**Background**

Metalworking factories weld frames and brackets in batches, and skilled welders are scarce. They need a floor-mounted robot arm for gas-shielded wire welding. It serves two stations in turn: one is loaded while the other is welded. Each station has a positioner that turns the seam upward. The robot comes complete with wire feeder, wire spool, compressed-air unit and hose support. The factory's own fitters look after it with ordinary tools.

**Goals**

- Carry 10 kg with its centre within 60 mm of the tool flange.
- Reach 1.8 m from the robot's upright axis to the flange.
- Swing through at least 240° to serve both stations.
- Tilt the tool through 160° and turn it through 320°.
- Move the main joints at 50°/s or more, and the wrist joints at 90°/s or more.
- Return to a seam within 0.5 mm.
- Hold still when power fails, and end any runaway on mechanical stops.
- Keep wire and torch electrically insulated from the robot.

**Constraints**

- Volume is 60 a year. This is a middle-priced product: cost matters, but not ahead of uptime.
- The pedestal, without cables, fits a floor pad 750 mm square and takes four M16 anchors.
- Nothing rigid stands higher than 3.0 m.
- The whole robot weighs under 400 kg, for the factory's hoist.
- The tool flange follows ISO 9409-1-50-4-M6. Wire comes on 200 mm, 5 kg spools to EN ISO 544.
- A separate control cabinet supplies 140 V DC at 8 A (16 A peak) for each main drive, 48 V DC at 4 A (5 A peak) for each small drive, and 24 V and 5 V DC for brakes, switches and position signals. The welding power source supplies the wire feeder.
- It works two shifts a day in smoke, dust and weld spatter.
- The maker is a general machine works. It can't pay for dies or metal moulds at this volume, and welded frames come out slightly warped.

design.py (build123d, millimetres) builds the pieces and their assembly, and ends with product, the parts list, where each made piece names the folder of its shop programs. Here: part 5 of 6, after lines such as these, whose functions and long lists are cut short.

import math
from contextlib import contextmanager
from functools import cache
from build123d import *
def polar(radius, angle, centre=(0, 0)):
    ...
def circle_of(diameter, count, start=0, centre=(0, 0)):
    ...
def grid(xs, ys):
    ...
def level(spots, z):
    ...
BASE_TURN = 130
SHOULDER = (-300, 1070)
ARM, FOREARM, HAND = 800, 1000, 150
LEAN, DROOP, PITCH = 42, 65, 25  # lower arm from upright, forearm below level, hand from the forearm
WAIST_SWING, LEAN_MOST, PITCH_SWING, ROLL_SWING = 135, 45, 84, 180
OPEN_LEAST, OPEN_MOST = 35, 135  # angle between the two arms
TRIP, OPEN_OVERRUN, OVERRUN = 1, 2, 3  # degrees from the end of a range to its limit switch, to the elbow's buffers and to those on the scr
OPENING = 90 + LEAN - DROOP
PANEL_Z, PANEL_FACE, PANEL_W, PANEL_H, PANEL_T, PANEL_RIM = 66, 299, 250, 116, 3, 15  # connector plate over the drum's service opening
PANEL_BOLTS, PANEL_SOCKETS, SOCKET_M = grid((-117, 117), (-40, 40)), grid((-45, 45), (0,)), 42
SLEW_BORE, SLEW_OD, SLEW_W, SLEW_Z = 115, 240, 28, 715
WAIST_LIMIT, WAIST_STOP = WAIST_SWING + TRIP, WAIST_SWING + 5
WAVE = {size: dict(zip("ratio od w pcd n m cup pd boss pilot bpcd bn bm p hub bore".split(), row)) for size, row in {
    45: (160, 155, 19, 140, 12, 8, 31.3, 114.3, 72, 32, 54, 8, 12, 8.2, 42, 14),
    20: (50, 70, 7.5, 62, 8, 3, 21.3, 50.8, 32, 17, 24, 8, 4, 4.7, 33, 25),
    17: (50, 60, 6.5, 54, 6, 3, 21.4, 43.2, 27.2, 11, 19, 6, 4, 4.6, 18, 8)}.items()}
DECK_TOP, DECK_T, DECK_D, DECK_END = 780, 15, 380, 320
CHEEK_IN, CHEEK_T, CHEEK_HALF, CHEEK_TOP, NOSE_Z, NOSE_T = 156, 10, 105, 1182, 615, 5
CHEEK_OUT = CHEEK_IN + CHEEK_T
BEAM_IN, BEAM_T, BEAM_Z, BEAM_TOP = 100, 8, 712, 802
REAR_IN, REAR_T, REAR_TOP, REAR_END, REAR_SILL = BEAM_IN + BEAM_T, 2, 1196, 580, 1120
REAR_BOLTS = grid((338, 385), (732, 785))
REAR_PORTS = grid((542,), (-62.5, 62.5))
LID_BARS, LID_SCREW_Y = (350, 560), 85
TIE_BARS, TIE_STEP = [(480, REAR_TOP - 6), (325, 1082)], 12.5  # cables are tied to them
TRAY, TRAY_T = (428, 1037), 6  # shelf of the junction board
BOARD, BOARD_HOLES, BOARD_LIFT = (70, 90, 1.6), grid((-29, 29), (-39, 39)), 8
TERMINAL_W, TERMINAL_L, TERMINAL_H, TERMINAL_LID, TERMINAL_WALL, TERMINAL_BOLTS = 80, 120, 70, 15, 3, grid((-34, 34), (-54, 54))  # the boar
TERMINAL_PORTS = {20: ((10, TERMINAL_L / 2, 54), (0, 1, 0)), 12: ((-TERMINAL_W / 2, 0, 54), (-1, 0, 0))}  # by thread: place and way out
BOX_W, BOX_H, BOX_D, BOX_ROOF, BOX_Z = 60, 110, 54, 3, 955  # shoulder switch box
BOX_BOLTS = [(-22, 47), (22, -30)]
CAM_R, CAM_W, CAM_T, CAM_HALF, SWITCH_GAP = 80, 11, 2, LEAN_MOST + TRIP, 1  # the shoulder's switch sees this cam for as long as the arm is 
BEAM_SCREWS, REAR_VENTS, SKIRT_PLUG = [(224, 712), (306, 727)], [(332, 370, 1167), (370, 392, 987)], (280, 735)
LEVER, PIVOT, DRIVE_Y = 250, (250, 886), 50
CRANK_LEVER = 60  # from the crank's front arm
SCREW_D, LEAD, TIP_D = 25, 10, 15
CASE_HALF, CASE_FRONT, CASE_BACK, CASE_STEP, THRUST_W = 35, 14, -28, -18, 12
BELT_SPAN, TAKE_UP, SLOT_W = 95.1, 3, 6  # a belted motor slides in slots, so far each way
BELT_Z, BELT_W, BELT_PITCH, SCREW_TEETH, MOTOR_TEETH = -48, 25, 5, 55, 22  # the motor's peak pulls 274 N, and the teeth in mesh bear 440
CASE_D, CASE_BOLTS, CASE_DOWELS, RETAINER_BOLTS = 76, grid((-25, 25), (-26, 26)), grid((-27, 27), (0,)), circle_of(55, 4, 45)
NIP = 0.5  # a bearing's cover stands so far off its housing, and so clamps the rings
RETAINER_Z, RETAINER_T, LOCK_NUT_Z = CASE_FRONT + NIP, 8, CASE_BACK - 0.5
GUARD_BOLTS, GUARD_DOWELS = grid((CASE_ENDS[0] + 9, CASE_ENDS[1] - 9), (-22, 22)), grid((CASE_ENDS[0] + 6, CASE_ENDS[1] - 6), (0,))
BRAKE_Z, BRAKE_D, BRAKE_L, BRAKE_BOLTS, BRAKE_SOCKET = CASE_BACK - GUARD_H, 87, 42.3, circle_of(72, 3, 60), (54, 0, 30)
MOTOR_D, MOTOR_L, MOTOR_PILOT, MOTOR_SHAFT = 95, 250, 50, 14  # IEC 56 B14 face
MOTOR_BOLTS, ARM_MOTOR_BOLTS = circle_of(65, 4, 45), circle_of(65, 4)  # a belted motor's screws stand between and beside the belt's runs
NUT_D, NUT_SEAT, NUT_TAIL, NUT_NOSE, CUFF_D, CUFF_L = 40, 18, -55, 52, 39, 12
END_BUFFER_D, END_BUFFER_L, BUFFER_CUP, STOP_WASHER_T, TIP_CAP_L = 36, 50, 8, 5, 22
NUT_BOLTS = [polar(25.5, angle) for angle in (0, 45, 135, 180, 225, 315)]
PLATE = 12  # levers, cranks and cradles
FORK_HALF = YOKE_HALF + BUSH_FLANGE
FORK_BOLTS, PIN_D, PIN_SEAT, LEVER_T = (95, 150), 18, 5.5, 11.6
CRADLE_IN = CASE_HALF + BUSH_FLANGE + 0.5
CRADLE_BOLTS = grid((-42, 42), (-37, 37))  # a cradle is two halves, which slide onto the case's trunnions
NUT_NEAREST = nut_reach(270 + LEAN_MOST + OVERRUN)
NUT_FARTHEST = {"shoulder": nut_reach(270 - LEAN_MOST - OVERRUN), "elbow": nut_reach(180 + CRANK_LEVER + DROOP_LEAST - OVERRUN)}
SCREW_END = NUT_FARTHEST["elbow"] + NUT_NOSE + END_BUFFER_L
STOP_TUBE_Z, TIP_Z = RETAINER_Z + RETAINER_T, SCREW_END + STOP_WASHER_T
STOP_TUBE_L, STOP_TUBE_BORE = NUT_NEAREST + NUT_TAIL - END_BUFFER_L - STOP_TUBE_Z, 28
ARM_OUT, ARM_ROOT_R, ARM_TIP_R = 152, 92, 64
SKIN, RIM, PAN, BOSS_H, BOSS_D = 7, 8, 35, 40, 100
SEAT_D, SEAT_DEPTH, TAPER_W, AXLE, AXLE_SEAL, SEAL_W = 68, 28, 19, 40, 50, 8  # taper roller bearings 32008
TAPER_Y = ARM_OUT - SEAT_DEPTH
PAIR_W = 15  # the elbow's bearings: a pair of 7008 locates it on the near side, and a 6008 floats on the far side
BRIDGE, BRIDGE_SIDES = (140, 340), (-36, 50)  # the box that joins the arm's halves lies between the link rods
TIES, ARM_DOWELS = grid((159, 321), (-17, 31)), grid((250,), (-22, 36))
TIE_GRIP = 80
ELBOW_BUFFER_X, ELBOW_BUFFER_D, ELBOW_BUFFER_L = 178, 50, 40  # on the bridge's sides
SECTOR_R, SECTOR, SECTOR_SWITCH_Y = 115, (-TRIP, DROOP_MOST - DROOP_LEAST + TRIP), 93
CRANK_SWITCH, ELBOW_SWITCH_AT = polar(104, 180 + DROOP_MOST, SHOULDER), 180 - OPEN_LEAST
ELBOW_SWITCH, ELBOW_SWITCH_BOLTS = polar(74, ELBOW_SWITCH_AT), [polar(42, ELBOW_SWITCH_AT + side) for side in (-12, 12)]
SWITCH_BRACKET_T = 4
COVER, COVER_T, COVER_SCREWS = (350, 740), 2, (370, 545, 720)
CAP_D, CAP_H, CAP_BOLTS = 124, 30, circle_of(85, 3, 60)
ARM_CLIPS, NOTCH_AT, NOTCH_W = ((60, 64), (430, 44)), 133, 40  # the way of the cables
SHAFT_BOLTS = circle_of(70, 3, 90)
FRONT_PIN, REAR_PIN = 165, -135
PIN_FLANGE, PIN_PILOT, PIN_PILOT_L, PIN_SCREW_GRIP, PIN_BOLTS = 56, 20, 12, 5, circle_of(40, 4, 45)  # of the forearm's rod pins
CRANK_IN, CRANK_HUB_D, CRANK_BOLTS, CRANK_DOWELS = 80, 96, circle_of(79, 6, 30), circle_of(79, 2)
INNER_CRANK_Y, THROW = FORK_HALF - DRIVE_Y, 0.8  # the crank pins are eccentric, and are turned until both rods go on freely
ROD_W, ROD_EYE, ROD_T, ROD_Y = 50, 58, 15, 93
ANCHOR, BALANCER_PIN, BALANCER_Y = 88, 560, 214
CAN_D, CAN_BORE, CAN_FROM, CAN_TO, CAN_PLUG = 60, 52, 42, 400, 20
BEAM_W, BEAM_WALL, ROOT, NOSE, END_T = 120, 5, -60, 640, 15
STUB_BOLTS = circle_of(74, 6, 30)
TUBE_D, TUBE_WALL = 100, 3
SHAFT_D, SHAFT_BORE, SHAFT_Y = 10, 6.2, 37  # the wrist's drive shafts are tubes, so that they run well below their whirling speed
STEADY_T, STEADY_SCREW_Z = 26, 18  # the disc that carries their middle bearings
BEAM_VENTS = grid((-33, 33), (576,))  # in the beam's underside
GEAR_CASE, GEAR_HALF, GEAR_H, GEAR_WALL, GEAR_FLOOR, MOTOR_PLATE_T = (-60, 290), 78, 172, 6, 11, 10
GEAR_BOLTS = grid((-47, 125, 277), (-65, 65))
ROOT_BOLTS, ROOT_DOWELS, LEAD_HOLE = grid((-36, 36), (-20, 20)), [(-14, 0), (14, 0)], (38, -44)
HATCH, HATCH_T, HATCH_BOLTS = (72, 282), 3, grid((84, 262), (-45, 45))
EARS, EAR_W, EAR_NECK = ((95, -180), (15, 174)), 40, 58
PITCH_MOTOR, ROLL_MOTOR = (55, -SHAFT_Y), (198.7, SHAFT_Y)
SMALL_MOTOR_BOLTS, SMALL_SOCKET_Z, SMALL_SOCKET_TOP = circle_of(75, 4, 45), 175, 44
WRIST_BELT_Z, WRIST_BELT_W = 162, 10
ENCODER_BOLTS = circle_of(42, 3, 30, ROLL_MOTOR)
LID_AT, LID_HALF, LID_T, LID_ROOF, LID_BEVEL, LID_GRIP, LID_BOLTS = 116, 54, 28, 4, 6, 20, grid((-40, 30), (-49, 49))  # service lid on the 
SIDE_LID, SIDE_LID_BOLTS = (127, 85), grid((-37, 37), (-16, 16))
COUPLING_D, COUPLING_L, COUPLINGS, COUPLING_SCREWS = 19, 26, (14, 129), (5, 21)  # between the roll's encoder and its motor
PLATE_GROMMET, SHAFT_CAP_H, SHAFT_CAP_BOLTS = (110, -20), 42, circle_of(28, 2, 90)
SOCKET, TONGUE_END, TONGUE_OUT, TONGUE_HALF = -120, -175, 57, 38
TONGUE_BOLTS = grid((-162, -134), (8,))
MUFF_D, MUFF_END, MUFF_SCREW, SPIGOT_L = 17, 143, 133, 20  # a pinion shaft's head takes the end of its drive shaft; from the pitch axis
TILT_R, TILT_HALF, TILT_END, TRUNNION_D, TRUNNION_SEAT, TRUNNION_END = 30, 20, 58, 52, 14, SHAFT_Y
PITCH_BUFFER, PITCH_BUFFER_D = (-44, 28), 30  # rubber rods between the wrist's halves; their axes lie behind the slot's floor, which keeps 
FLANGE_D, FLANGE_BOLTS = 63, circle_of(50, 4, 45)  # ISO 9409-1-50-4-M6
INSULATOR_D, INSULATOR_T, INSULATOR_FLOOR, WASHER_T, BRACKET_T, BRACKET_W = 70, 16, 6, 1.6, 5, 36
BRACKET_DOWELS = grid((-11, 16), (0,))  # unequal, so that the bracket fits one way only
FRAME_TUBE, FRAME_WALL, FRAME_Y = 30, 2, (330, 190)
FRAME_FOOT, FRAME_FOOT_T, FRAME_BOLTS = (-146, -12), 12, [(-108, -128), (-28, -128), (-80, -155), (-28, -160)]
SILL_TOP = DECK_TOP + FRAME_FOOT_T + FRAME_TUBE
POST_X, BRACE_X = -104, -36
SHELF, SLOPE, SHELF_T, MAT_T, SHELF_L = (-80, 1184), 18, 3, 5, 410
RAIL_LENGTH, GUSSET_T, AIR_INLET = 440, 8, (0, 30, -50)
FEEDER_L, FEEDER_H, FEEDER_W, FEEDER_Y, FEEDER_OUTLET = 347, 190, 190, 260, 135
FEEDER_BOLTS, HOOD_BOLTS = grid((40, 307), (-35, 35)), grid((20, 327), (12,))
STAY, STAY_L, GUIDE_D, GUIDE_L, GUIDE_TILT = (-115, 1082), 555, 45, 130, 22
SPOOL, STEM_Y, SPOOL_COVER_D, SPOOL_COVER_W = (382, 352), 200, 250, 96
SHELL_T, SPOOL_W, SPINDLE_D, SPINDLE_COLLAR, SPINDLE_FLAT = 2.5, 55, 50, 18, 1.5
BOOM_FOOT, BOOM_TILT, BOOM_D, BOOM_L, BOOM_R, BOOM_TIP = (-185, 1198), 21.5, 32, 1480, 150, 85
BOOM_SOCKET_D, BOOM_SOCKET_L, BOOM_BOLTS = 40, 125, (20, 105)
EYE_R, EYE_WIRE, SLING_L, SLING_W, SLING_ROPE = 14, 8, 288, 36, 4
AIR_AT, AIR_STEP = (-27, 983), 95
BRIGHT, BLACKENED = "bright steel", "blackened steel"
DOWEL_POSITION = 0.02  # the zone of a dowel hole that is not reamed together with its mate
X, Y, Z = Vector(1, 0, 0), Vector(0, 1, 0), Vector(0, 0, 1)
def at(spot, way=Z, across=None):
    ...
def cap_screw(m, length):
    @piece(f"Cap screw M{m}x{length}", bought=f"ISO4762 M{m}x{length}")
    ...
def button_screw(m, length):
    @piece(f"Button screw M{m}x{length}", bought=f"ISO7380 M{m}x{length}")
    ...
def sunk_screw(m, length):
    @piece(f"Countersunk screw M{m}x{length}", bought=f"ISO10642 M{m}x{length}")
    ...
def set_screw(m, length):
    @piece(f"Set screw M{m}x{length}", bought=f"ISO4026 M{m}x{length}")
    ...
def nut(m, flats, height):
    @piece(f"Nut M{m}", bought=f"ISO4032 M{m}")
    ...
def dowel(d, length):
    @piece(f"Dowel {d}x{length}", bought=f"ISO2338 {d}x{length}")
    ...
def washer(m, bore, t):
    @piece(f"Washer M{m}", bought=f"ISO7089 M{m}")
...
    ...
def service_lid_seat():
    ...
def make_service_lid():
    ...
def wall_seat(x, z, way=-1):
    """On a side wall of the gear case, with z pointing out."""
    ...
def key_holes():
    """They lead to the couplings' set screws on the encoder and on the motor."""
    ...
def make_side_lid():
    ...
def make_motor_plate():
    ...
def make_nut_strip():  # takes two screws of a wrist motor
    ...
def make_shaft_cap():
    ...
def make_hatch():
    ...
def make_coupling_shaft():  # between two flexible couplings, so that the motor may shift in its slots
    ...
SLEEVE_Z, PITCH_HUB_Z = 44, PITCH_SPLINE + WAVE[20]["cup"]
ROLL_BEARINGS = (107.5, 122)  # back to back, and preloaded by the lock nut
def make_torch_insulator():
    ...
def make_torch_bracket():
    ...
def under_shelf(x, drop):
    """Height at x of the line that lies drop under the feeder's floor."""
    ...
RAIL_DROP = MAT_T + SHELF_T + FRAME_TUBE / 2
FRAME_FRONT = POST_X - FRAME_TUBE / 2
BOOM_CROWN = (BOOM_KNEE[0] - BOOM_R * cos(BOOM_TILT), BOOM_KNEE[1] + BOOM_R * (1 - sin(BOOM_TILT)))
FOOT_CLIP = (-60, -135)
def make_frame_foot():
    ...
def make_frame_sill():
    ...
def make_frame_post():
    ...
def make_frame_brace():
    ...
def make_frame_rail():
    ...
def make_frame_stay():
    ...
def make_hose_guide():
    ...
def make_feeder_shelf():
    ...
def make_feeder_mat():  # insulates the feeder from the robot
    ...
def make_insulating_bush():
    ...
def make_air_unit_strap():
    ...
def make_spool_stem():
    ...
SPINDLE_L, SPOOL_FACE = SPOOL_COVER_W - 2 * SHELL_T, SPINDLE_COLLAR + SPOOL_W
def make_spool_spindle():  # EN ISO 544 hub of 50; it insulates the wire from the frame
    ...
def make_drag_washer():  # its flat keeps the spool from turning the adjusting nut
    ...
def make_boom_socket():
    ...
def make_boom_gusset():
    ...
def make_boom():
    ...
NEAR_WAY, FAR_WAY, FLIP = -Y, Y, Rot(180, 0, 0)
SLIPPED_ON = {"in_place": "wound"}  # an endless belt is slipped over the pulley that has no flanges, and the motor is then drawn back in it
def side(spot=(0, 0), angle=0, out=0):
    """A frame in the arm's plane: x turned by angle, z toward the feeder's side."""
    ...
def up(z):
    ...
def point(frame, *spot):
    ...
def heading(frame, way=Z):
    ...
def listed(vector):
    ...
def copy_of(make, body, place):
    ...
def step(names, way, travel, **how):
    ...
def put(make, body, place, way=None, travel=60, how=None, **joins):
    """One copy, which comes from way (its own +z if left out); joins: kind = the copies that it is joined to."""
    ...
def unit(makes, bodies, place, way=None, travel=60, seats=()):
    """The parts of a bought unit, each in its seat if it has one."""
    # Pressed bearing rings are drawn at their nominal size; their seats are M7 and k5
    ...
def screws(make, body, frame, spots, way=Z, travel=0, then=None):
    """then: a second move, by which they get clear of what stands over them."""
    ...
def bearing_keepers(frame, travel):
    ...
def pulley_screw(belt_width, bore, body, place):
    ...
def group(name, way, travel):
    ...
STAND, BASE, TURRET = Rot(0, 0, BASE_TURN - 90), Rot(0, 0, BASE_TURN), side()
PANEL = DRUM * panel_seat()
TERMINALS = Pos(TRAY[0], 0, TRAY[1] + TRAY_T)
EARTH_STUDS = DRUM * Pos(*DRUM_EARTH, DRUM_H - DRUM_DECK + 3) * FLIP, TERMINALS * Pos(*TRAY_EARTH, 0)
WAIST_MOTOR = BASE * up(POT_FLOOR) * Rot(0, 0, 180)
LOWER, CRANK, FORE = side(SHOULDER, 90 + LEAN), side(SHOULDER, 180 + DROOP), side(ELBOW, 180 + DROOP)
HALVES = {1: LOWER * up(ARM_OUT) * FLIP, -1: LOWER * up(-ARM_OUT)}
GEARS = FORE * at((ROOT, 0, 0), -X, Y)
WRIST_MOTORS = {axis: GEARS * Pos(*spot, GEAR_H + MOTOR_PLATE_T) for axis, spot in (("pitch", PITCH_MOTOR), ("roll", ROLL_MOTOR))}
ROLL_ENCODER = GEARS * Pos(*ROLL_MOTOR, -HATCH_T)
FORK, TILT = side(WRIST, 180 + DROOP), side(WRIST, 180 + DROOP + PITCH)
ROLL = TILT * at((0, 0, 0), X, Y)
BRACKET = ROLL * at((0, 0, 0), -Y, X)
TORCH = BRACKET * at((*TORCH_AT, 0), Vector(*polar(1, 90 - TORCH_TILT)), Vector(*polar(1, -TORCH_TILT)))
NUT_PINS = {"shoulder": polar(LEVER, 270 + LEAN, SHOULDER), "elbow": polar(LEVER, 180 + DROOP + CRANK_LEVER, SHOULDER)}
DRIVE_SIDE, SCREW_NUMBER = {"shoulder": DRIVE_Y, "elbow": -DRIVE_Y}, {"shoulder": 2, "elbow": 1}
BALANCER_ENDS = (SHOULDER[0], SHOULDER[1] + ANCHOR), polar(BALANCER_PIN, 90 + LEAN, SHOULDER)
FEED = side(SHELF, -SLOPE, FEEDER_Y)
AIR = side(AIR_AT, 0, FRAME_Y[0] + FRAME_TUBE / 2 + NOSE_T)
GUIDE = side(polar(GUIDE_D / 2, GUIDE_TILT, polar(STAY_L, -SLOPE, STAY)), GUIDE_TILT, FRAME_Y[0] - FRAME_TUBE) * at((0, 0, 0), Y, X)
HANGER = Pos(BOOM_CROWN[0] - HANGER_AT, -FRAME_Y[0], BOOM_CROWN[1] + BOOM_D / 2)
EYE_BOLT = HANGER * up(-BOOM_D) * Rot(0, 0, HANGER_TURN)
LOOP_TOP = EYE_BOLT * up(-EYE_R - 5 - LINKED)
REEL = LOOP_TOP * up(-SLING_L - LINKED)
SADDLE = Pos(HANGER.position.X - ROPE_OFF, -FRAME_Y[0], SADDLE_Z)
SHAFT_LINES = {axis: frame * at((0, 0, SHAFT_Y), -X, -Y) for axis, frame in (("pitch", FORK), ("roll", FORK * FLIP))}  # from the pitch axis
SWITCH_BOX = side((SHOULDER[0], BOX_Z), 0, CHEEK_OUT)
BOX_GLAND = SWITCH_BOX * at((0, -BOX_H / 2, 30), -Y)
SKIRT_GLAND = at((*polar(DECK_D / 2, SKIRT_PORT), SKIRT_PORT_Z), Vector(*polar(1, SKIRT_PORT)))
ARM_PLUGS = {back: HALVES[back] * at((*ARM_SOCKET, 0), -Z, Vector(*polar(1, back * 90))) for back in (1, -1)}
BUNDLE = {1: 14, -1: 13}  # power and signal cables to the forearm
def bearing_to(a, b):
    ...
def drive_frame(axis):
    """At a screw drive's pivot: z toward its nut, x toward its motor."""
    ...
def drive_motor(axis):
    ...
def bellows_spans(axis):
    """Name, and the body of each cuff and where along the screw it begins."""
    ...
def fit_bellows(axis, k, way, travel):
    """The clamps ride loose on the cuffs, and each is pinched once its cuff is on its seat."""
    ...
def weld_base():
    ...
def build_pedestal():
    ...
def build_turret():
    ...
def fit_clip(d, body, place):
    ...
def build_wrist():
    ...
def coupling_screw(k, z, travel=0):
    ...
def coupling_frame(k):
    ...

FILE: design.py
def build_forearm():
    ahead, top, plate_t = heading(FORE, X), GEAR_H + MOTOR_PLATE_T, MOTOR_PLATE_T
    shafts = list(zip(SHAFTS, WRIST_MOTORS))
    nose_frame = FORE * at((NOSE - END_T, 0, 0), X, Y)
    beam = put(make_forearm_beam, "forearm", FORE * at((ROOT + END_T, 0, 0), X, Y))
    root = put(make_forearm_root, "forearm", GEARS * up(-END_T), weld=beam)
    nose = put(make_forearm_nose, "forearm", nose_frame, weld=beam)
    tube = put(make_forearm_tube, "forearm", nose_frame * up(END_T), weld=nose)
    for frame in (FORE, FORE * FLIP):
        put(make_elbow_pad, "forearm", frame * up(BEAM_W / 2), weld=beam)
    screws(button_screw(6, 10), "forearm", FORE, [(x, BEAM_W / 2, z) for z, x in BEAM_VENTS], Y)
    for plate, place in ((root, GEARS * Pos(*LEAD_HOLE, -END_T)), (nose, nose_frame * Pos(LEAD_HOLE[0], -LEAD_HOLE[1], 0))):
        put(plain_ring("Lead bush", "rubber cable bush 3.5 x 8 x 15", "rubber", "black rubber", 1, LEAD_D, 8, END_T), "forearm", place, press=plate)
    for axis, line in SHAFT_LINES.items():  # each passes the clearance holes alone, and its bearings follow from the two ends
        put(make_drive_shaft, axis + " shaft", line * up(DRIVE_SHAFT_FROM), travel=DRIVE_SHAFT_L)
    with group("steady", ahead, TUBE_L + 20):
        disc = put(make_steady_disc, "forearm", nose_frame * up(END_T))
        for spot, axis in shafts:
            unit(BEARING_6700, ("forearm", axis + " shaft"), GEARS * Pos(*spot, ROOT - NOSE - 4), seats=(disc,))
    screws(button_screw(5, 12), "forearm", nose_frame * up(END_T + STEADY_SCREW_Z), [way * (TUBE_D / 2) for way in RADIALS], RADIALS)
    put(make_tube_plug, "forearm", FORK * at((0, 0, 0), X, Y), travel=70)
    with group("wrist", ahead, 80):
        build_wrist()
    for frame, (axis, line) in zip((FORK, FORK * FLIP), SHAFT_LINES.items()):
        screws(sunk_screw(5, 20), "forearm", frame, [(x, TONGUE_OUT, way * z) for x, z in TONGUE_BOLTS for way in (1, -1)], Y)
        screws(set_screw(4, 4), axis + " shaft", line, [(0, screw_seat(SHAFT_D) + 4, MUFF_SCREW)], Y)
        put(make_key_plug, "forearm", frame * Pos(-MUFF_SCREW, 0, TUBE_D / 2), press=tube)
    for spot in ROOT_DOWELS:
        put(dowel(8, 20), "forearm", GEARS * Pos(*spot, -11), press=root)
    with group("gear case", -ahead, 200):
        case = put(make_gear_case, "forearm", GEARS)
        for spot, axis in shafts:
            unit(BEARING_6800, ("forearm", axis + " shaft"), GEARS * Pos(*spot, 0), ahead, seats=(case,))
    screws(cap_screw(10, 25), "forearm", GEARS, level(ROOT_BOLTS, GEAR_FLOOR - 2), travel=200)
    for axis, line in SHAFT_LINES.items():
        place = line * at((0, 0, FOREARM - ROOT + WRIST_BELT_Z), -Z, Y)
        put(pulley(20, WRIST_BELT_W, SHAFT_D), axis + " shaft", place, -ahead)
        pulley_screw(WRIST_BELT_W, SHAFT_D, axis + " shaft", place)
    with group("motor plate", -ahead, 60):  # the belts go on once it is screwed down
        plate = put(make_motor_plate, "forearm", GEARS * up(GEAR_H))
        put(plain_ring("Plate bush", "rubber cable bush 3.5 x 12 x 10", "rubber", "black rubber", 1, LEAD_D, 12, plate_t), "forearm", GEARS * Pos(*PLATE_GROMMET, GEAR_H), press=plate)
        for spot, axis in shafts:
            unit(BEARING_6800, ("forearm", axis + " shaft"), GEARS * Pos(*spot, GEAR_H), ahead, seats=(plate,))
        bearing_keepers(GEARS * up(GEAR_H) * FLIP, 30)
        put(make_shaft_cap, "forearm", GEARS * Pos(*SHAFTS[0], top))
        screws(cap_screw(4, 50), "forearm", GEARS * Pos(*SHAFTS[0], top), level(SHAFT_CAP_BOLTS, SHAFT_CAP_H))
        for (axis, frame), teeth in zip(WRIST_MOTORS.items(), (20, 25)):
            with group(axis + " motor", -ahead, 60):
                unit((make_wrist_motor_case, make_wrist_motor_armature), ("forearm", axis + " rotor"), frame)
                put(pulley(teeth, WRIST_BELT_W, 8, flanged=False), axis + " rotor", frame * up(WRIST_BELT_Z - top), ahead)
                pulley_screw(WRIST_BELT_W, 8, axis + " rotor", frame * up(WRIST_BELT_Z - top))
            for way in (1, -1):
                put(make_nut_strip, "forearm", frame * Pos(0, way * SMALL_MOTOR_BOLTS[0][1], -plate_t) * FLIP)
                screws(cap_screw(5, 25), "forearm", frame, [(x, y, 8) for x, y in SMALL_MOTOR_BOLTS if y * way > 0])
    screws(cap_screw(6, 20), "forearm", GEARS, level(GEAR_BOLTS, top))
    for spot, motor, teeth, length in zip(SHAFTS, (PITCH_MOTOR, ROLL_MOTOR), (20, 25), (210, 510)):  # through the service opening and the hatch
        put(belt(length, WRIST_BELT_W, 20, teeth, motor[0]), "forearm", GEARS * Pos(*spot, WRIST_BELT_Z), how=SLIPPED_ON)
    with group("encoder drive", ahead, 180):
        put(make_coupling_shaft, "roll rotor", GEARS * Pos(*ROLL_MOTOR, 0))
        for k, way in enumerate((ahead, -ahead)):
            put(make_bellows_coupling, "roll rotor", coupling_frame(k), way)
            coupling_screw(k, COUPLING_SCREWS[1 - k])
    coupling_screw(1, COUPLING_SCREWS[1], 50)
    with group("roll encoder", ahead, 40):
        put(make_hatch, "forearm", GEARS * up(-HATCH_T))
        unit((make_roll_encoder_case, make_roll_encoder_shaft), ("forearm", "roll rotor"), ROLL_ENCODER, ahead)
        screws(cap_screw(4, 10), "forearm", GEARS, level(ENCODER_BOLTS, 0))
    screws(cap_screw(5, 12), "forearm", GEARS, level(HATCH_BOLTS, -HATCH_T), -Z)
    coupling_screw(0, COUPLING_SCREWS[0], 120)
    for place in key_holes():
        put(make_key_plug, "forearm", GEARS * place, press=case)
    put(make_service_lid, "forearm", GEARS * service_lid_seat())
    screws(cap_screw(5, 30), "forearm", GEARS * service_lid_seat(), level(LID_BOLTS, LID_GRIP))
    put(make_side_lid, "forearm", GEARS * wall_seat(*SIDE_LID))
    screws(button_screw(4, 10), "forearm", GEARS * wall_seat(*SIDE_LID), level(SIDE_LID_BOLTS, COVER_T))
    for spot in EARS:
        put(make_small_gland, "forearm", GEARS * Pos(*spot, top))
    for frame, pin in ((FORE, FRONT_PIN), (FORE * FLIP, REAR_PIN)):
        put(make_stub_axle, "forearm", frame)
        screws(cap_screw(8, 30), "forearm", frame, level(STUB_BOLTS, CRANK_IN + PLATE))
        put(make_forearm_pin, "forearm", frame * Pos(pin, 0, CRANK_IN))
        screws(cap_screw(6, 16), "forearm", frame * Pos(pin, 0, CRANK_IN), level(PIN_BOLTS, PIN_SCREW_GRIP))


def build_ball_screw(axis):
    frame, reach, screw, slide = drive_frame(axis), math.dist(PIVOT, NUT_PINS[axis]), axis + " screw", axis + " nut"
    step([name := copy_of(make_ball_screw, screw, frame), copy_of(make_ball_nut, slide, frame * up(reach))], Z, 0)
    put(make_nut_yoke, slide, side(NUT_PINS[axis], bearing_to(PIVOT, NUT_PINS[axis]), DRIVE_SIDE[axis]), -heading(frame), reach + 140)
    screws(cap_screw(6, 25), slide, frame, level(NUT_BOLTS, reach + NUT_SEAT + 12))
    fit_bellows(axis, 0, -heading(frame), reach + 80)
    buffer_z = NUT_FARTHEST[axis] + NUT_NOSE
    put(plain_ring("End buffer", "polyurethane spring 36 x 24.5 x 50, 92 Shore A", "TPU", "#b8902c plastic", 33, SCREW_D - 0.5, END_BUFFER_D, END_BUFFER_L), screw, frame * up(buffer_z), travel=110, press=name)
    if axis == "shoulder":
        put(make_stop_spacer, screw, frame * up(buffer_z + END_BUFFER_L))
    put(make_stop_washer, screw, frame * up(SCREW_END))
    outer, _ = unit(BEARING_6902, (axis + " tip", screw), frame * up(TIP_Z))
    put(plain_ring("End washer", "thick washer 8.4 x 19 x 3", "zinc steel", "zinc steel", 5, 8.4, 19, 3), screw, frame * up(TIP_Z + 7))
    screws(cap_screw(8, 16), screw, frame, [(0, 0, TIP_Z + 10)])
    put(make_tip_cap, axis + " tip", frame * up(TIP_Z), press=outer)
    fit_bellows(axis, 1, heading(frame), SCREW_END - reach + 20)


def fit_bush(body, plate, frame, way):
    """frame: on the shoulder's axis in a screw's plane, x along its lever; way: 1 for the near bush."""
    put(make_flanged_bush, body, frame * at((LEVER, 0, way * FORK_HALF), Z * -way, X), travel=30, press=plate)


def build_crank():
    lever = CRANK * Rot(0, 0, CRANK_LEVER) * up(-DRIVE_Y)
    bell = put(make_bell_crank, "crank", CRANK * up(-CRANK_IN - PLATE))
    fit_crank_pin(CRANK * FLIP * Pos(REAR_PIN, 0, CRANK_IN + PLATE))
    fit_bush("crank", bell, lever, -1)
    with group("crank collar", NEAR_WAY, 60):
        collar = put(make_crank_collar, "crank", CRANK)
        unit(BEARING_6908, ("crank", "turret"), CRANK * up(-CRANK_IN), FAR_WAY, seats=(collar,))
        for spot in CRANK_DOWELS:
            put(dowel(8, 24), "crank", CRANK * Pos(*spot, -CRANK_IN - 11), FAR_WAY, press=collar)
    with group("elbow screw", NEAR_WAY, 130):
        build_ball_screw("elbow")
    with group("inner crank", NEAR_WAY, 60):
        fit_bush("crank", put(make_inner_crank, "crank", CRANK * up(INNER_CRANK_Y)), lever, 1)
    put(make_crank_spacer, "turret", CRANK * up(12 - CRANK_IN), travel=90)
    with group("crank hub", NEAR_WAY, 130):
        hub = put(make_crank_hub, "crank", CRANK)
        unit(BEARING_6908, ("crank", "turret"), CRANK * up(CRANK_IN - 12), seats=(hub,))
        for spot in CRANK_DOWELS:
            put(dowel(8, 36), "crank", CRANK * Pos(*spot, INNER_CRANK_Y - 11), FAR_WAY, press=hub)
            put(dowel(8, 24), "crank", CRANK * Pos(*spot, CRANK_IN - 13), press=hub)
    screws(cap_screw(8, 100), "crank", CRANK * FLIP, level(CRANK_BOLTS, CRANK_IN + PLATE))


def fit_crank_pin(place):
    put(make_crank_pin, "crank", place)
    screws(sunk_screw(12, 25), "crank", place, [(0, THROW, -PLATE)], -Z)


def build_arm_lever():
    frame = LOWER * Rot(0, 0, 180) * up(DRIVE_Y)
    put(make_arm_lever, "arm", LOWER * up(LEVER_Y - LEVER_T))
    for r in FORK_BOLTS:
        put(make_fork_pin, "arm", frame * Pos(r, 0, 0))
    for way, turn, name in ((-1, FLIP, "inner fork"), (1, up(0), "outer fork")):
        for r in FORK_BOLTS:
            put(make_fork_spacer, "arm", frame * turn * Pos(r, 0, LEVER_T / 2))
        if way > 0:
            with group("shoulder screw", NEAR_WAY, 130):
                build_ball_screw("shoulder")
        with group(name, NEAR_WAY * way, 60):
            fit_bush("arm", put(make_fork_plate, "arm", frame * turn * up(FORK_HALF)), frame, way)
        screws(sunk_screw(12, 25), "arm", frame * turn, [(r, 0, FORK_HALF + PLATE) for r in FORK_BOLTS])


def arm_half_with_seals(make, back):
    half = put(make, "arm", HALVES[back])
    for x in (0, ARM):
        put(lip_seal(AXLE_SEAL, SEAT_D, SEAL_W), "arm", HALVES[back] * Pos(x, 0, BOSS_H - SEAL_W), press=half)
    for x, y in ARM_CLIPS:
        fit_clip(BUNDLE[back], "arm", HALVES[back] * Pos(x, back * y, CLIP_PAD) * Rot(0, 0, 90 - 90 * back))
    put(make_arm_socket, "arm", ARM_PLUGS[back])
    return half


def build_arm():
    far = arm_half_with_seals(make_far_arm_half, -1)
    for spot in ARM_DOWELS:
        put(dowel(10, 40), "arm", HALVES[-1] * Pos(*spot, FAR_DEPTH - 14), press=far)
    for place in elbow_buffer_seats():
        put(stop_buffer("Elbow buffer", "rubber stop buffer with steel strike plate, 70 Shore A,", "rubber", "black rubber", 150, ELBOW_BUFFER_D, ELBOW_BUFFER_L, 10, 18), "arm", HALVES[-1] * place)
    with group("elbow switch", NEAR_WAY, 180):
        put(make_switch_bracket, "arm", HALVES[-1] * up(BOSS_H))
        put(make_limit_switch, "arm", LOWER * Pos(*ELBOW_SWITCH, -SECTOR_SWITCH_Y))
    screws(button_screw(4, 12), "arm", HALVES[-1], level(ELBOW_SWITCH_BOLTS, BOSS_H + SWITCH_BRACKET_T))
    put(make_seal_sleeve, "turret", LOWER * up(-TAPER_Y), travel=190)
    with group("crank", NEAR_WAY, 190):
        build_crank()
    with group("arm lever", NEAR_WAY, 120):
        build_arm_lever()
    with group("front crank", NEAR_WAY, 60):
        put(make_front_crank, "crank", CRANK * up(CRANK_IN))
        fit_crank_pin(CRANK * Pos(FRONT_PIN, 0, CRANK_IN + PLATE) * Rot(0, 0, -90))
    screws(cap_screw(8, 30), "crank", CRANK, level(CRANK_BOLTS, CRANK_IN + PLATE))
    put(make_seal_sleeve, "turret", LOWER * up(CRANK_IN))
    with group("forearm", NEAR_WAY, 330):
        build_forearm()
    with group("near arm half", NEAR_WAY, 200):
        near = arm_half_with_seals(make_near_arm_half, 1)
        put(make_shoulder_cam, "arm", LOWER * up(ARM_OUT))
        screws(sunk_screw(3, 8), "arm", LOWER, level(CAM_SCREWS, ARM_OUT + CAM_T))
    screws(cap_screw(10, 110), "arm", HALVES[-1], level(TIES, FAR_DEPTH - TIE_GRIP), -Z, 250)
    for turn, half in ((up(0), near), (FLIP, far)):
        unit((make_taper_outer_ring, make_taper_inner_ring), ("arm", "turret"), LOWER * turn * up(TAPER_Y), seats=(half,))
        put(lip_seal(AXLE_SEAL, SEAT_D, SEAL_W), "arm", LOWER * turn * up(ARM_OUT - SEAL_W), press=half)
        elbow = LOWER * turn * Pos(ARM, 0, 0)
        if half == near:
            for z in (TAPER_Y, TAPER_Y + PAIR_W):
                unit(BEARING_7008, ("arm", "forearm"), elbow * up(z))
        else:  # the outer ring is free to slide in its seat
            put(make_elbow_spacer, "forearm", elbow * up(TAPER_Y))
            unit(BEARING_6008, ("arm", "forearm"), elbow * up(TAPER_Y + PAIR_W / 2))
            put(make_elbow_spacer, "forearm", elbow * up(TAPER_Y + 1.5 * PAIR_W))
        put(lock_nut("KM8", AXLE, 1.5, 58, 9, 85), "forearm", elbow * up(TAPER_Y + 2 * PAIR_W))
        cap = elbow * up(ARM_OUT - NIP * (half == far))
        put(make_elbow_cap, "arm", cap)
        screws(cap_screw(5, 30), "arm", cap, level(CAP_BOLTS, CAP_H - 10))
    put(make_preload_sleeve, "turret", side(SHOULDER) * FLIP * up(TAPER_Y + TAPER_W))
    for body, turn, pin, pins in (("front rod", up(0), FRONT_PIN, ("Crank pin-2", "Forearm pin-1")), ("rear rod", FLIP, REAR_PIN, ("Crank pin-1", "Forearm pin-2"))):
        frame = side(polar(pin, 180 + DROOP, SHOULDER), 90 + LEAN) * turn * up(ROD_Y)
        with group(body, heading(frame), 120):
            link = put(make_link_rod, body, frame)
            for x, other, seat_pin in zip((0, ARM), ("crank", "forearm"), pins):
                unit(BEARING_6004, (body, other), frame * Pos(x, 0, 2), seats=(link, seat_pin))
        for x, other, seat_pin in zip((0, ARM), ("crank", "forearm"), pins):
            put(make_circlip_20, other, frame * Pos(x, 0, 14), snap=seat_pin)


def fit_shoulder():
    axis = side(SHOULDER)
    put(make_limit_switch, "turret", side(CRANK_SWITCH, 0, -SECTOR_SWITCH_Y))
    with group("arm", Z, 450):
        build_arm()
    put(make_shoulder_shaft, "turret", axis, travel=400)
    put(make_shaft_keeper, "turret", axis * up(CHEEK_OUT))
    screws(sunk_screw(8, 20), "turret", axis, level(circle_of(26, 3, 30), CHEEK_OUT + BEAM_T))
    screws(sunk_screw(6, 16), "turret", axis, level(SHAFT_BOLTS, CHEEK_OUT + BEAM_T))
    put(lock_nut("KM8", AXLE, 1.5, 58, 9, 85), "turret", axis * FLIP * up(CHEEK_OUT))


def fit_screw_drive(axis):
    frame = drive_frame(axis)
    ahead, cradle = heading(frame), side(PIVOT, 0, DRIVE_SIDE[axis])
    case, screw, rotor = (f"{axis} {part}" for part in ("case", "screw", "rotor"))
    foot_place = Pos(PIVOT[0], -DRIVE_SIDE[axis], DECK_TOP)
    with group(axis + " drive case", -ahead, 440):
        block = put(make_drive_case, case, cradle * Rot(0, 0, bearing_to(PIVOT, NUT_PINS[axis])))
        for spot in CASE_DOWELS:
            put(dowel(5, 12), case, frame * Pos(*spot, CASE_STEP - 6), -ahead, press=block)
        plate = put(make_drive_plate, case, frame * up(CASE_BACK), -ahead)
        screws(sunk_screw(6, 20), case, frame, level(CASE_BOLTS, CASE_BACK), -Z)
        for way, name in ((1, "near"), (-1, "far")):
            with group(f"{axis} {name} cradle", NEAR_WAY * way, 60):
                foot = put(make_cradle_foot, "turret", foot_place * Rot(0, 0, 90 + 90 * way))
                cheek = put(make_cradle_cheek, "turret", cradle * up(way * (CRADLE_IN + PLATE / 2) - PLATE / 2), Z, weld=foot)
                put(make_flanged_bush, "turret", cradle * at((0, 0, way * CRADLE_IN), Z * -way, X), travel=30, press=cheek)
        for z in (-THRUST_W, 0):
            unit(BEARING_7004, (case, screw), frame * up(z), travel=80)
        retainer = put(make_bearing_retainer, case, frame * up(RETAINER_Z))
        screws(cap_screw(5, 20), case, frame, level(RETAINER_BOLTS, STOP_TUBE_Z))
        tube = put(make_stop_tube, case, frame * up(STOP_TUBE_Z), press=retainer)
        put(plain_ring("Stop buffer", "polyurethane spring 36 x 26 x 58, 92 Shore A", "TPU", "#b8902c plastic", 34, SCREW_D + 1, END_BUFFER_D, END_BUFFER_L + BUFFER_CUP), case,
            frame * up(STOP_TUBE_Z + STOP_TUBE_L - BUFFER_CUP), press=tube)
    screws(cap_screw(8, 25), "turret", foot_place, level(CRADLE_BOLTS, PLATE))
    put(make_nut_spacer, screw, frame * up(-THRUST_W) * FLIP, travel=110)
    put(lock_nut("KM4", 20, 1, 32, 6, 19), screw, frame * up(LOCK_NUT_Z) * FLIP, travel=100)
    unit(ARM_SERVO, (case, rotor), drive_motor(axis), ahead, 50)
    for place, teeth, bore, body in ((up(BELT_Z) * FLIP, SCREW_TEETH, 17, screw), (Pos(BELT_SPAN, 0, BELT_Z), MOTOR_TEETH, MOTOR_SHAFT, rotor)):
        put(pulley(teeth, BELT_W, bore, flanged=teeth == MOTOR_TEETH), body, frame * place, -ahead, 90)
        pulley_screw(BELT_W, bore, body, frame * place)
    put(belt(390, BELT_W, SCREW_TEETH, MOTOR_TEETH, BELT_SPAN), case, frame * up(BELT_Z), how=SLIPPED_ON)
    for spot in ARM_MOTOR_BOLTS:
        put(washer(5, 5.3, 1), case, drive_motor(axis) * Pos(*spot, DRIVE_PLATE_T))
    screws(cap_screw(5, 20), case, drive_motor(axis), level(ARM_MOTOR_BOLTS, DRIVE_PLATE_T + 1))
    for spot in GUARD_DOWELS:
        put(dowel(5, 12), case, frame * Pos(*spot, CASE_BACK - 6), -ahead, press=plate)


def fit_brake(axis):
    frame, case = drive_frame(axis), axis + " case"
    put(make_belt_housing, case, frame, -heading(frame), 90)
    screws(cap_screw(5, 50), case, frame, level(GUARD_BOLTS, BRAKE_Z + 9), -Z)
    unit((make_screw_brake, make_brake_disc), (case, axis + " screw"), frame * up(BRAKE_Z) * FLIP)
    screws(cap_screw(4, 50), case, frame, level(BRAKE_BOLTS, BRAKE_Z - BRAKE_L), -Z)


BALANCER = side(BALANCER_ENDS[0], bearing_to(*BALANCER_ENDS), -BALANCER_Y)


def fit_balancer():
    frame = BALANCER * at((0, 0, 0), X, Y)
    back = -heading(frame)
    put(make_arm_post, "arm", side(BALANCER_ENDS[1], 0, -ARM_OUT) * FLIP)
    with group("balancer", FAR_WAY, 80):  # a press closes it, and a puller holds it at length until both eyes are screwed on
        put(make_balancer_tube, "balancer", frame * up(CAN_FROM))
        put(make_balancer_guide, "balancer", frame * up(CAN_TO) * FLIP, -back)
        screws(button_screw(6, 12), "balancer", frame * up(CAN_TO - 12), [way * (CAN_D / 2) for way in RADIALS], RADIALS)
        put(make_balancer_spring, "balancer", frame * up(PISTON_Z), back, 360)
        with group("balancer rod", back, 440):
            put(make_balancer_rod, "balancer rod", frame * up(PISTON_Z))
            put(make_balancer_disc, "balancer rod", frame * up(PISTON_Z - 10), back)
            screws(cap_screw(12, 30), "balancer rod", frame, [(0, 0, PISTON_Z - 10)], -Z)
        put(make_balancer_foot, "balancer", frame * up(CAN_FROM), back)
        screws(button_screw(6, 12), "balancer", frame * up(CAN_FROM + 12), [way * (CAN_D / 2) for way in RADIALS], RADIALS)
        for body, pinned, place, way in (("balancer", "turret", BALANCER, back), ("balancer rod", "arm", BALANCER * Pos(BALANCER_L, 0, 0) * Rot(0, 0, 180), -back)):
            with group(body + " eye", way, 60):
                unit((make_rod_end_body, make_rod_end_ball), (body, pinned), place)
                put(nut(12, 18, 10.8), body, frame * (up(CAN_FROM - 6) * FLIP if way == back else up(PISTON_Z + PULL_ROD_L)), -way)
    screws(cap_screw(12, 35), "turret", BALANCER, [(0, 0, -8)], -Z)
    screws(cap_screw(12, 90), "arm", BALANCER, [(BALANCER_L, 0, -8)], -Z)

def fit_rear_housing():
    board = TERMINALS * up(TERMINAL_WALL + BOARD_LIFT)
    with group("rear housing", X, 160):
        near = put(make_rear_side, "turret", side(out=REAR_IN))
        inside = [put(make_board_tray, "turret", Pos(TRAY[0], 0, TRAY[1]), FAR_WAY, weld=near)]
        inside += [put(make_lid_bar, "turret", Pos(x, 0, REAR_TOP - NOSE_T), FAR_WAY, weld=near) for x in LID_BARS]
        inside += [put(make_tie_bar, "turret", Pos(x, 0, z), FAR_WAY, weld=near) for x, z in TIE_BARS]
        far = put(make_rear_side, "turret", side(out=-REAR_IN - REAR_T), FAR_WAY, weld=inside)
        put(make_rear_wall, "turret", TURRET, X, 200, weld=[near, far])
    screws(button_screw(6, 10), "turret", TURRET, level(REAR_BOLTS, REAR_IN + REAR_T))
    screws(button_screw(6, 10), "turret", TURRET, level(REAR_BOLTS, -REAR_IN - REAR_T), -Z)
    for spot in REAR_PORTS:
        put(make_large_gland, "turret", Pos(*spot, REAR_SILL) * FLIP)
        put(make_gland_nut, "turret", Pos(*spot, REAR_SILL + REAR_T), travel=30)
    put(make_earth_stud, "turret", EARTH_STUDS[1], travel=180)
    put(make_terminal_box, "turret", TERMINALS, travel=180)
    for spot in BOARD_HOLES:  # they also hold the box on its tray
        put(make_board_post, "turret", board * Pos(*spot, -BOARD_LIFT), travel=180)
    put(make_junction_board, "turret", board, travel=170)
    screws(cap_screw(3, 6), "turret", board, level(BOARD_HOLES, BOARD[2]), travel=170)
    for m, (spot, way) in TERMINAL_PORTS.items():
        port = TERMINALS * at(spot, way, Z.cross(Vector(way)))
        put(TERMINAL_GLANDS[m], "turret", port, travel=20)
        put(ring_nut(f"Gland nut M{m}", "PA6", "grey plastic", m, 5, 2), "turret", port * up(-TERMINAL_WALL) * FLIP, travel=20)
    put(make_limit_switch, "turret", side((SHOULDER[0], SHOULDER[1] - CAM_R), 0, ARM_OUT + CAM_T + SWITCH_GAP) * FLIP, NEAR_WAY)
    put(make_switch_box, "turret", SWITCH_BOX)
    screws(cap_screw(5, 50), "turret", SWITCH_BOX, level(BOX_BOLTS, BOX_D - 12))
    put(make_small_gland, "turret", BOX_GLAND)
    put(make_small_gland, "turret", SKIRT_GLAND)
    put(make_skirt_plug, "turret", at((*polar(DECK_D / 2, SKIRT_PLUG[0]), SKIRT_PLUG[1]), Vector(*polar(1, SKIRT_PLUG[0]))))
    for way in (1, -1):  # they close the holes by which the welding fixture holds the plates
        screws(button_screw(6, 10), "turret", TURRET, level(BEAM_SCREWS, way * REAR_IN), Z * way)


def weld_feeder_frame():
    down, normal, slant = Vector(*polar(1, -SLOPE)), Vector(*polar(1, 90 - SLOPE)), Vector(*polar(1, 45))
    foot, members = put(make_frame_foot, "turret", up(DECK_TOP)), []
    for out, way in zip(FRAME_Y, (NEAR_WAY, FAR_WAY)):
        frame = side(out=out)
        sill = put(make_frame_sill, "turret", frame * at((FRAME_FOOT[0], SILL_TOP - FRAME_TUBE / 2, 0), X, Y), Z, weld=foot)
        post = put(make_frame_post, "turret", frame * at((POST_X, SILL_TOP, 0), Y, X), way, weld=sill)
        brace = put(make_frame_brace, "turret", frame * at((BRACE_X, SILL_TOP, 0), slant, Vector(*polar(1, -45))), way, weld=sill)
        members.append((post, brace, put(make_frame_rail, "turret", frame * at((FRAME_FRONT, under_shelf(FRAME_FRONT, RAIL_DROP), 0), down, normal), Z, weld=[post, brace])))
    post, brace, rail = members[0]
    stay = put(make_frame_stay, "turret", side(STAY, 0, FRAME_Y[0] - FRAME_TUBE) * at((0, 0, 0), down, normal), FAR_WAY, 40, weld=[post, brace])
    put(make_hose_guide, "turret", GUIDE * up(-GUIDE_L / 2), X, weld=stay)
    put(make_air_unit_strap, "turret", AIR * up(-NOSE_T), weld=[post, brace])
    gusset = put(make_boom_gusset, "turret", side(out=FRAME_Y[0] - GUSSET_T / 2), -X, weld=[post, rail])
    put(make_boom_socket, "turret", BOOM, -X, weld=gusset)
    shelf = put(make_feeder_shelf, "turret", FEED * at((0, -MAT_T - SHELF_T, 0), Y, X), weld=[rail, members[1][2]])
    put(make_spool_stem, "turret", FEED * at((SPOOL[0], -MAT_T, STEM_Y - FEEDER_Y), Y, X), weld=shelf)


BOOM = side(BOOM_FOOT, BOOM_TILT, FRAME_Y[0]) * at((0, 0, 0), Y, X)


def fit_welding_gear():
    floor, hub = FEED * at((0, 0, 0), Y, X), FEED * Pos(*SPOOL, STEM_Y + FRAME_TUBE / 2 - FEEDER_Y)
    with group("feeder frame", NEAR_WAY, 200):
        weld_feeder_frame()
        gauge = AIR * Pos(0, 20, 2 * AIR_OUT)
        parts = [(make_air_unit_body, AIR), (make_gauge_case, gauge), (make_gauge_dial, gauge), *[(make_air_unit_bowl, AIR * at((x, -24, AIR_OUT), -Y)) for x in (-AIR_STEP, AIR_STEP)]]
        step([copy_of(make, "turret", place) for make, place in parts], NEAR_WAY, 40)
        screws(cap_screw(6, 16), "turret", AIR, [(0, 0, -NOSE_T), (AIR_STEP - 18, 0, -NOSE_T)], -Z, 20)
        put(make_feeder_mat, "turret", floor * up(-MAT_T))
        unit((make_feeder_chassis, make_feeder_hood), ("turret", "turret"), FEED, travel=250)
        for way in (1, -1):
            screws(button_screw(4, 10), "turret", FEED, level(HOOD_BOLTS, way * FEEDER_W / 2), Z * way)
        for x, y in FEEDER_BOLTS:
            out = heading(floor, X) * (-150 if x < FEEDER_L / 2 else 150)
            put(make_insulating_bush, "turret", floor * Pos(x, y, -MAT_T - SHELF_T) * FLIP, how={"path": [listed(heading(floor) * -8), listed(out)]})
            screws(cap_screw(6, 20), "turret", floor, [(x, y, -MAT_T - SHELF_T - 2)], -Z, 22, out)
    screws(sunk_screw(10, 25), "turret", up(DECK_TOP), level(FRAME_BOLTS, FRAME_FOOT_T))
    fit_clip(BUNDLE[1], "turret", Pos(*FOOT_CLIP, DECK_TOP + FRAME_FOOT_T) * Rot(0, 0, 180))
    put(spool_shell("Spool cover", 13), "turret", hub)
    put(make_spool_spindle, "turret", hub * up(SHELL_T))
    screws(cap_screw(12, 25), "turret", hub, [(0, 0, -3)], -Z, 70)
    put(make_wire_spool, "spool", hub * up(SHELL_T + SPINDLE_COLLAR), travel=100)
    drag = hub * up(SHELL_T + SPOOL_FACE)  # the nut sets the spring's force, and follows a spool that is 3 narrower
    put(plain_ring("Spool drag", "felt ring 51 x 90 x 3", "felt", "grey felt", 5, SPINDLE_D + 1, 90, 3), "turret", drag * up(-0.3))
    put(make_drag_washer, "turret", drag * up(2.7))
    put(plain_ring("Drag spring", "crest-to-crest wave spring 51 x 56, 14 free, 40 N at 8", "stainless steel", BRIGHT, 8, SPINDLE_D + 1, 56, 8), "turret", drag * up(4.7))
    put(ring_nut("Drag nut", "PA6", "grey plastic", SPINDLE_D, 5, 6), "turret", drag * up(12.7))
    put(spool_shell("Spool cover", 13), "turret", hub * up(SPOOL_COVER_W) * Rot(0, 180, 0), NEAR_WAY)
    put(make_spool_knob, "turret", hub * up(SPOOL_COVER_W))
    with group("boom", heading(BOOM), 150):
        boom = put(make_boom, "turret", BOOM)
        put(plain_ring("Boom collar", "rubber sealing ring 31 x 44 x 8", "rubber", "black rubber", 8, BOOM_D - 0.5, 44, 8), "turret", BOOM * up(BOOM_SOCKET_L), -heading(BOOM), 150, press=boom)
    put(make_boom_cap, "turret", at((BOOM_CROWN[0] - BOOM_TIP, -FRAME_Y[0], BOOM_CROWN[1]), -X), press=boom)
    screws(cap_screw(8, 50), "turret", BOOM, [(0, BOOM_SOCKET_D / 2, z) for z in BOOM_BOLTS], Y)
    for z in BOOM_BOLTS:
        put(nut(8, 13, 6.8), "turret", BOOM * at((0, -BOOM_SOCKET_D / 2, z), -Y))
    put(make_eye_bolt, "turret", EYE_BOLT, -Z)
    put(nut(8, 13, 6.8), "turret", HANGER)
    unit((make_retractor, make_retractor_knob), ("reel", "reel"), REEL, -Z)
    put(make_hanger_loop, "hanger loop", LOOP_TOP * up(-SLING_L / 2), how={"in_place": "threaded"})  # through both eyes, and then swaged
    unit((make_hose_hanger, make_hose_saddle), ("hanger", "hanger"), SADDLE, NEAR_WAY)
    put(dowel(6, 16), "flange", ROLL * Pos(25, 0, HAND - 9), press="Tool flange-1")
    insulator = put(make_torch_insulator, "flange", ROLL * up(HAND))
    for spot in FLANGE_BOLTS:
        put(washer(6, 6.4, WASHER_T), "flange", ROLL * Pos(*spot, HAND + INSULATOR_FLOOR))
    screws(cap_screw(6, 16), "flange", ROLL, level(FLANGE_BOLTS, HAND + INSULATOR_FLOOR + WASHER_T))
    for spot in BRACKET_DOWELS:
        put(dowel(5, 12), "flange", ROLL * Pos(*spot, HAND + INSULATOR_T - 7), press=insulator)
    put(make_torch_bracket, "flange", BRACKET, heading(ROLL))
    screws(cap_screw(6, 20), "flange", ROLL, [(0, y, HAND + INSULATOR_T + BRACKET_T) for y in (-9, 9)])
    put(make_torch, "flange", TORCH, -heading(TORCH), 180)
    put(make_torch_nut, "flange", TORCH * up(BRACKET_T), travel=180)


def build_robot():
    weld_base()
    build_pedestal()
    build_turret()
    fit_shoulder()
    for fit in (fit_screw_drive, fit_brake):
        for axis in DRIVE_SIDE:
            fit(axis)
    fit_balancer()
    fit_welding_gear()
    fit_rear_housing()
    for back in (-1, 1):
        put(make_arm_plug, "arm", ARM_PLUGS[back])
    for back, half in HALVES.items():
        put(make_arm_cover, "arm", half * up(PAN), how={"path": [listed(heading(half)), listed(heading(half, Y) * (back * 220))]})
        screws(button_screw(4, 10), "arm", half, level(COVER_BOLTS, PAN + COVER_T), Z, 11, heading(half, Y) * 220)
    with group("connector plate", heading(PANEL), 80):
        put(make_connector_plate, "base", PANEL)
        for make, spot in zip((make_power_socket, make_signal_socket), PANEL_SOCKETS):
            put(make, "base", PANEL * Pos(spot), -heading(PANEL))
            put(make_socket_nut, "base", PANEL * Pos(*spot, PANEL_T))
    screws(button_screw(6, 12), "base", PANEL, level(PANEL_BOLTS, PANEL_T))
    put(make_terminal_lid, "turret", TERMINALS * up(TERMINAL_H), how={"path": [listed(Z * 2), listed(X * -200)]})  # it slides in under the cables
    screws(cap_screw(4, 25), "turret", TERMINALS, level(TERMINAL_BOLTS, TERMINAL_H + TERMINAL_LID))
    put(make_rear_lid, "turret", TURRET, Z, 90)
    screws(button_screw(5, 8), "turret", up(REAR_TOP + REAR_T), level(grid(LID_BARS, (-LID_SCREW_Y, LID_SCREW_Y)), 0))


# ================================================================ how it moves
def hinge(name, on, moves, frame, **more):
    return {"name": name, "type": "hinge", "on": on, "moves": moves, "at": point(frame), "axis": listed(heading(frame)), **more}


def slide(name, on, moves, frame, **more):
    return {**hinge(name, on, moves, frame, **more), "type": "slide"}


def loop(a, b, frame):
    return {"between": [a, b], "at": point(frame), "axis": listed(heading(frame))}


def joints():
    found = [
        hinge("waist", "base", "turret", up(SLEW_Z + SLEW_W / 2), range=[BASE_TURN - WAIST_SWING, BASE_TURN + WAIST_SWING]),
        hinge("shoulder", "turret", "arm", LOWER, range=[-LEAN_MOST - LEAN, LEAN_MOST - LEAN], after={"elbow": OPENING - 65}),
        # Shoulder and elbow limit each other: the crank's switch and buffers also keep the forearm between 25 degrees above level and 75 below
        hinge("elbow", "arm", "forearm", FORE, range=[OPENING - OPEN_MOST, OPENING - OPEN_LEAST], after={"shoulder": 20 - LEAN}),
        hinge("pitch", "forearm", "hand", FORK, range=[-PITCH_SWING - PITCH, PITCH_SWING - PITCH]),
        hinge("roll", "hand", "flange", ROLL * up(ROLL_BEARINGS[1]), range=[-ROLL_SWING, ROLL_SWING]),
        hinge("waist rotor", "base", "waist rotor", WAIST_MOTOR),
        hinge("crank", "turret", "crank", CRANK),
        hinge("front rod", "crank", "front rod", CRANK * Pos(FRONT_PIN, 0, ROD_Y + 8)),
        hinge("rear rod", "crank", "rear rod", CRANK * Pos(REAR_PIN, 0, -ROD_Y - 8)),
        hinge("balancer", "turret", "balancer", BALANCER),
        slide("balancer rod", "balancer", "balancer rod", BALANCER * at((CAN_TO, 0, 0), X)),
        hinge("pitch input", "forearm", "pitch input", FORK * up(SLEEVE_Z)),
        hinge("roll input", "hand", "roll input", ROLL * up(20)),
        hinge("cross shaft", "hand", "cross shaft", TILT * up(-20)),
        hinge("spool", "turret", "spool", FEED * Pos(*SPOOL, 0), holds_by=["Spool drag-1", "Wire spool-1"]),
        {**hinge("hanger loop", "turret", "hanger loop", LOOP_TOP, slack=True), "type": "ball"},
        {**hinge("reel", "hanger loop", "reel", LOOP_TOP * up(-SLING_L), slack=True), "type": "ball"},
        # The retractor's spring carries the hose, and the hanger also swings and swivels on the rope
        {"name": "retractor", "type": "cord", "on": "reel", "moves": "hanger", "at": point(REEL, *ROPE_EXIT), "axis": [0, 0, -1], "range": [0, 300], "holds_by": "load"}]
    for axis, k in SCREW_NUMBER.items():
        found += [hinge(axis + " case", "turret", axis + " case", side(PIVOT, 0, DRIVE_SIDE[axis])),
                  slide(axis + " nut", axis + " case", axis + " nut", drive_frame(axis) * up(math.dist(PIVOT, NUT_PINS[axis]))),
                  hinge(axis + " screw", axis + " case", axis + " screw", drive_frame(axis)),
                  hinge(axis + " tip", axis + " screw", axis + " tip", drive_frame(axis) * up(TIP_Z), holds_by=[f"{axis.capitalize()} tip bellows-1", f"Tip cap-{k}"]),
                  hinge(axis + " rotor", axis + " case", axis + " rotor", drive_motor(axis) * FLIP)]
    for (axis, motor), spot in zip(WRIST_MOTORS.items(), SHAFTS):
        found += [hinge(axis + " shaft", "forearm", axis + " shaft", GEARS * Pos(*spot, 0)), hinge(axis + " rotor", "forearm", axis + " rotor", motor)]
    return found


def loops():
    return [loop("front rod", "forearm", FORE * Pos(FRONT_PIN, 0, ROD_Y + 8)), loop("rear rod", "forearm", FORE * Pos(REAR_PIN, 0, -ROD_Y - 8)),
            loop("shoulder nut", "arm", side(NUT_PINS["shoulder"], 0, DRIVE_Y)), loop("elbow nut", "crank", side(NUT_PINS["elbow"], 0, -DRIVE_Y)),
            loop("balancer rod", "arm", BALANCER * Pos(BALANCER_L, 0, 0))]


def couples():
    def geared(follows, drive, ratio, *between, **more):
        return {"follows": follows, "drive": drive, "ratio": ratio, "between": list(between), **more}

    def belted(follows, drive, band, *between):
        return {"follows": follows, "drive": drive, "between": list(between), "belt": band}

    found = [geared("waist rotor", "waist", -WAVE[45]["ratio"], "Waist wave generator-1", "Waist flexspline-1", unit=True),
             geared("pitch input", "pitch", -WAVE[20]["ratio"], "Pitch wave generator-1", "Pitch flexspline-1", unit=True),
             geared("pitch shaft", "pitch input", -3, "Bevel pinion-1", "Pitch bevel wheel-1"),
             belted("pitch rotor", "pitch shaft", "Belt 210-1", "Pulley 20 teeth bore 8-1", "Pulley 20 teeth bore 10-1"),
             geared("roll input", "roll", -WAVE[17]["ratio"], "Roll wave generator-1", "Roll flexspline-1", unit=True),
             geared("cross shaft", "roll input", 1, "Mitre gear-2", "Mitre gear-1"),
             geared("roll shaft", "cross shaft", 3, "Bevel pinion-2", "Roll bevel wheel-1"),
             belted("roll rotor", "roll shaft", "Belt 510-1", "Pulley 25 teeth bore 8-1", "Pulley 20 teeth bore 10-2")]
    for k, axis in enumerate(DRIVE_SIDE, 1):
        found += [geared(axis + " screw", axis + " nut", -360 / LEAD, f"Ball screw-{SCREW_NUMBER[axis]}", f"Ball nut-{SCREW_NUMBER[axis]}", unit=True),
                  belted(axis + " rotor", axis + " screw", f"Belt 390-{k}", f"Pulley {MOTOR_TEETH} teeth bore 14-{k}", f"Pulley {SCREW_TEETH} teeth bore 17-{k}")]
    return found


def drives():
    """Rated torque: the motor's, times ratio and efficiency, and no more than the reducer bears. The amplifiers limit the peak."""
    large, small = (lambda name, k: [f"{name} motor-{k}", f"{name} armature-{k}"]), (lambda k: [f"Wrist motor case-{k}", f"Wrist motor armature-{k}"])
    return [{"joint": "waist", "by": large("Waist", 1), "rated": 280, "peak": 560, "speed": 75, "brake": True},  # 2.4 N m x 160 x 0.73
            # 2.4 N m x 2.5 x 109 x 0.85 at the end of the stroke, where the screw's brake holds 870; 3900 rpm at its middle
            {"joint": "shoulder", "by": large("Arm", 1), "rated": 550, "peak": 1100, "speed": 60, "brake": True},
            {"joint": "elbow", "by": large("Arm", 2), "rated": 490, "peak": 980, "speed": 60, "brake": True, "with": "shoulder"},  # 2.4 N m x 2.5 x 97 x 0.85
            {"joint": "pitch", "by": small(1), "rated": 25, "peak": 56, "speed": 110, "brake": True},  # 150 to 1
            {"joint": "roll", "by": small(2), "rated": 16, "peak": 34, "speed": 150, "brake": True, "with": "pitch"}]  # 120 to 1


def springs():
    found = [{"copy": "Balancer spring-1", "from": ["balancer", point(BALANCER, CAN_TO - CAN_PLUG, 0, 0)], "to": ["balancer rod", point(BALANCER, PISTON_Z, 0, 0)]}]
    for axis in DRIVE_SIDE:
        found += [{"copy": name + "-1", **{key: [body, point(drive_frame(axis), 0, 0, z)] for key, (body, z) in zip(("from", "to"), cuffs)}} for name, *cuffs in bellows_spans(axis)]
    return found


def stops():
    shoulder, elbow, reach = SCREW_NUMBER["shoulder"], SCREW_NUMBER["elbow"], math.dist(PIVOT, NUT_PINS["elbow"])
    found = [("waist", BASE_TURN - WAIST_STOP, "Waist buffer-1", "Stop block-1"), ("waist", BASE_TURN + WAIST_STOP, "Waist buffer-2", "Stop block-1"),
             ("shoulder", LEAN_MOST + OVERRUN - LEAN, f"Ball nut-{shoulder}", "Stop buffer-1"), ("shoulder", -LEAN_MOST - OVERRUN - LEAN, f"Ball nut-{shoulder}", f"End buffer-{shoulder}"),
             ("elbow", OPENING - OPEN_MOST - OPEN_OVERRUN, "Inner crank-1", "Elbow buffer-1"), ("elbow", OPENING - OPEN_LEAST + OPEN_OVERRUN, "Inner crank-1", "Elbow buffer-2"),
             ("elbow nut", NUT_NEAREST - reach, f"Ball nut-{elbow}", "Stop buffer-2"), ("elbow nut", NUT_FARTHEST["elbow"] - reach, f"Ball nut-{elbow}", f"End buffer-{elbow}")]
    # The tilt body's flat side meets a pitch buffer at this angle between hand and forearm
    touch = 180 - math.degrees(math.asin((TILT_R + PITCH_BUFFER_D / 2) / math.hypot(*PITCH_BUFFER)) + math.atan2(PITCH_BUFFER[1], -PITCH_BUFFER[0]))
    found += [("pitch", way * touch - PITCH, "Tilt body-1", f"Pitch buffer-{k}") for k, way in ((1, 1), (2, -1))]
    return [{"joint": joint, "at": round(value, 2), "between": between} for joint, value, *between in found]


def tolerances():
    """Pairs of dowels. The crank's stack, and each drive's case, plate and housing, are bolted up on a mandrel, reamed together and kept as a set.
    The arm's dowels lie blind between its halves, so their holes are held to position on the mill."""
    def located(face, spots):
        return {"datums": [[BRIDGE[0] + 40, 0, face]], "features": [{"at": [x, y, face - LEVER_T / 2], "size": "H7", "position": DOWEL_POSITION} for x, y in spots]}

    sets = ["Bell crank", "Crank collar", "Inner crank", "Crank hub", "Front crank"], ["Crank collar", "Crank hub"], ["Drive case", "Drive plate", "Belt housing"]
    return {"together": [list(pair) for stack in sets for pair in zip(stack, stack[1:])], "Arm lever": located(LEVER_T, ARM_DOWELS),
            "Near arm half": located(NEAR_DEPTH, on_half(ARM_DOWELS, 1)), "Far arm half": located(FAR_DEPTH, on_half(ARM_DOWELS, -1))}
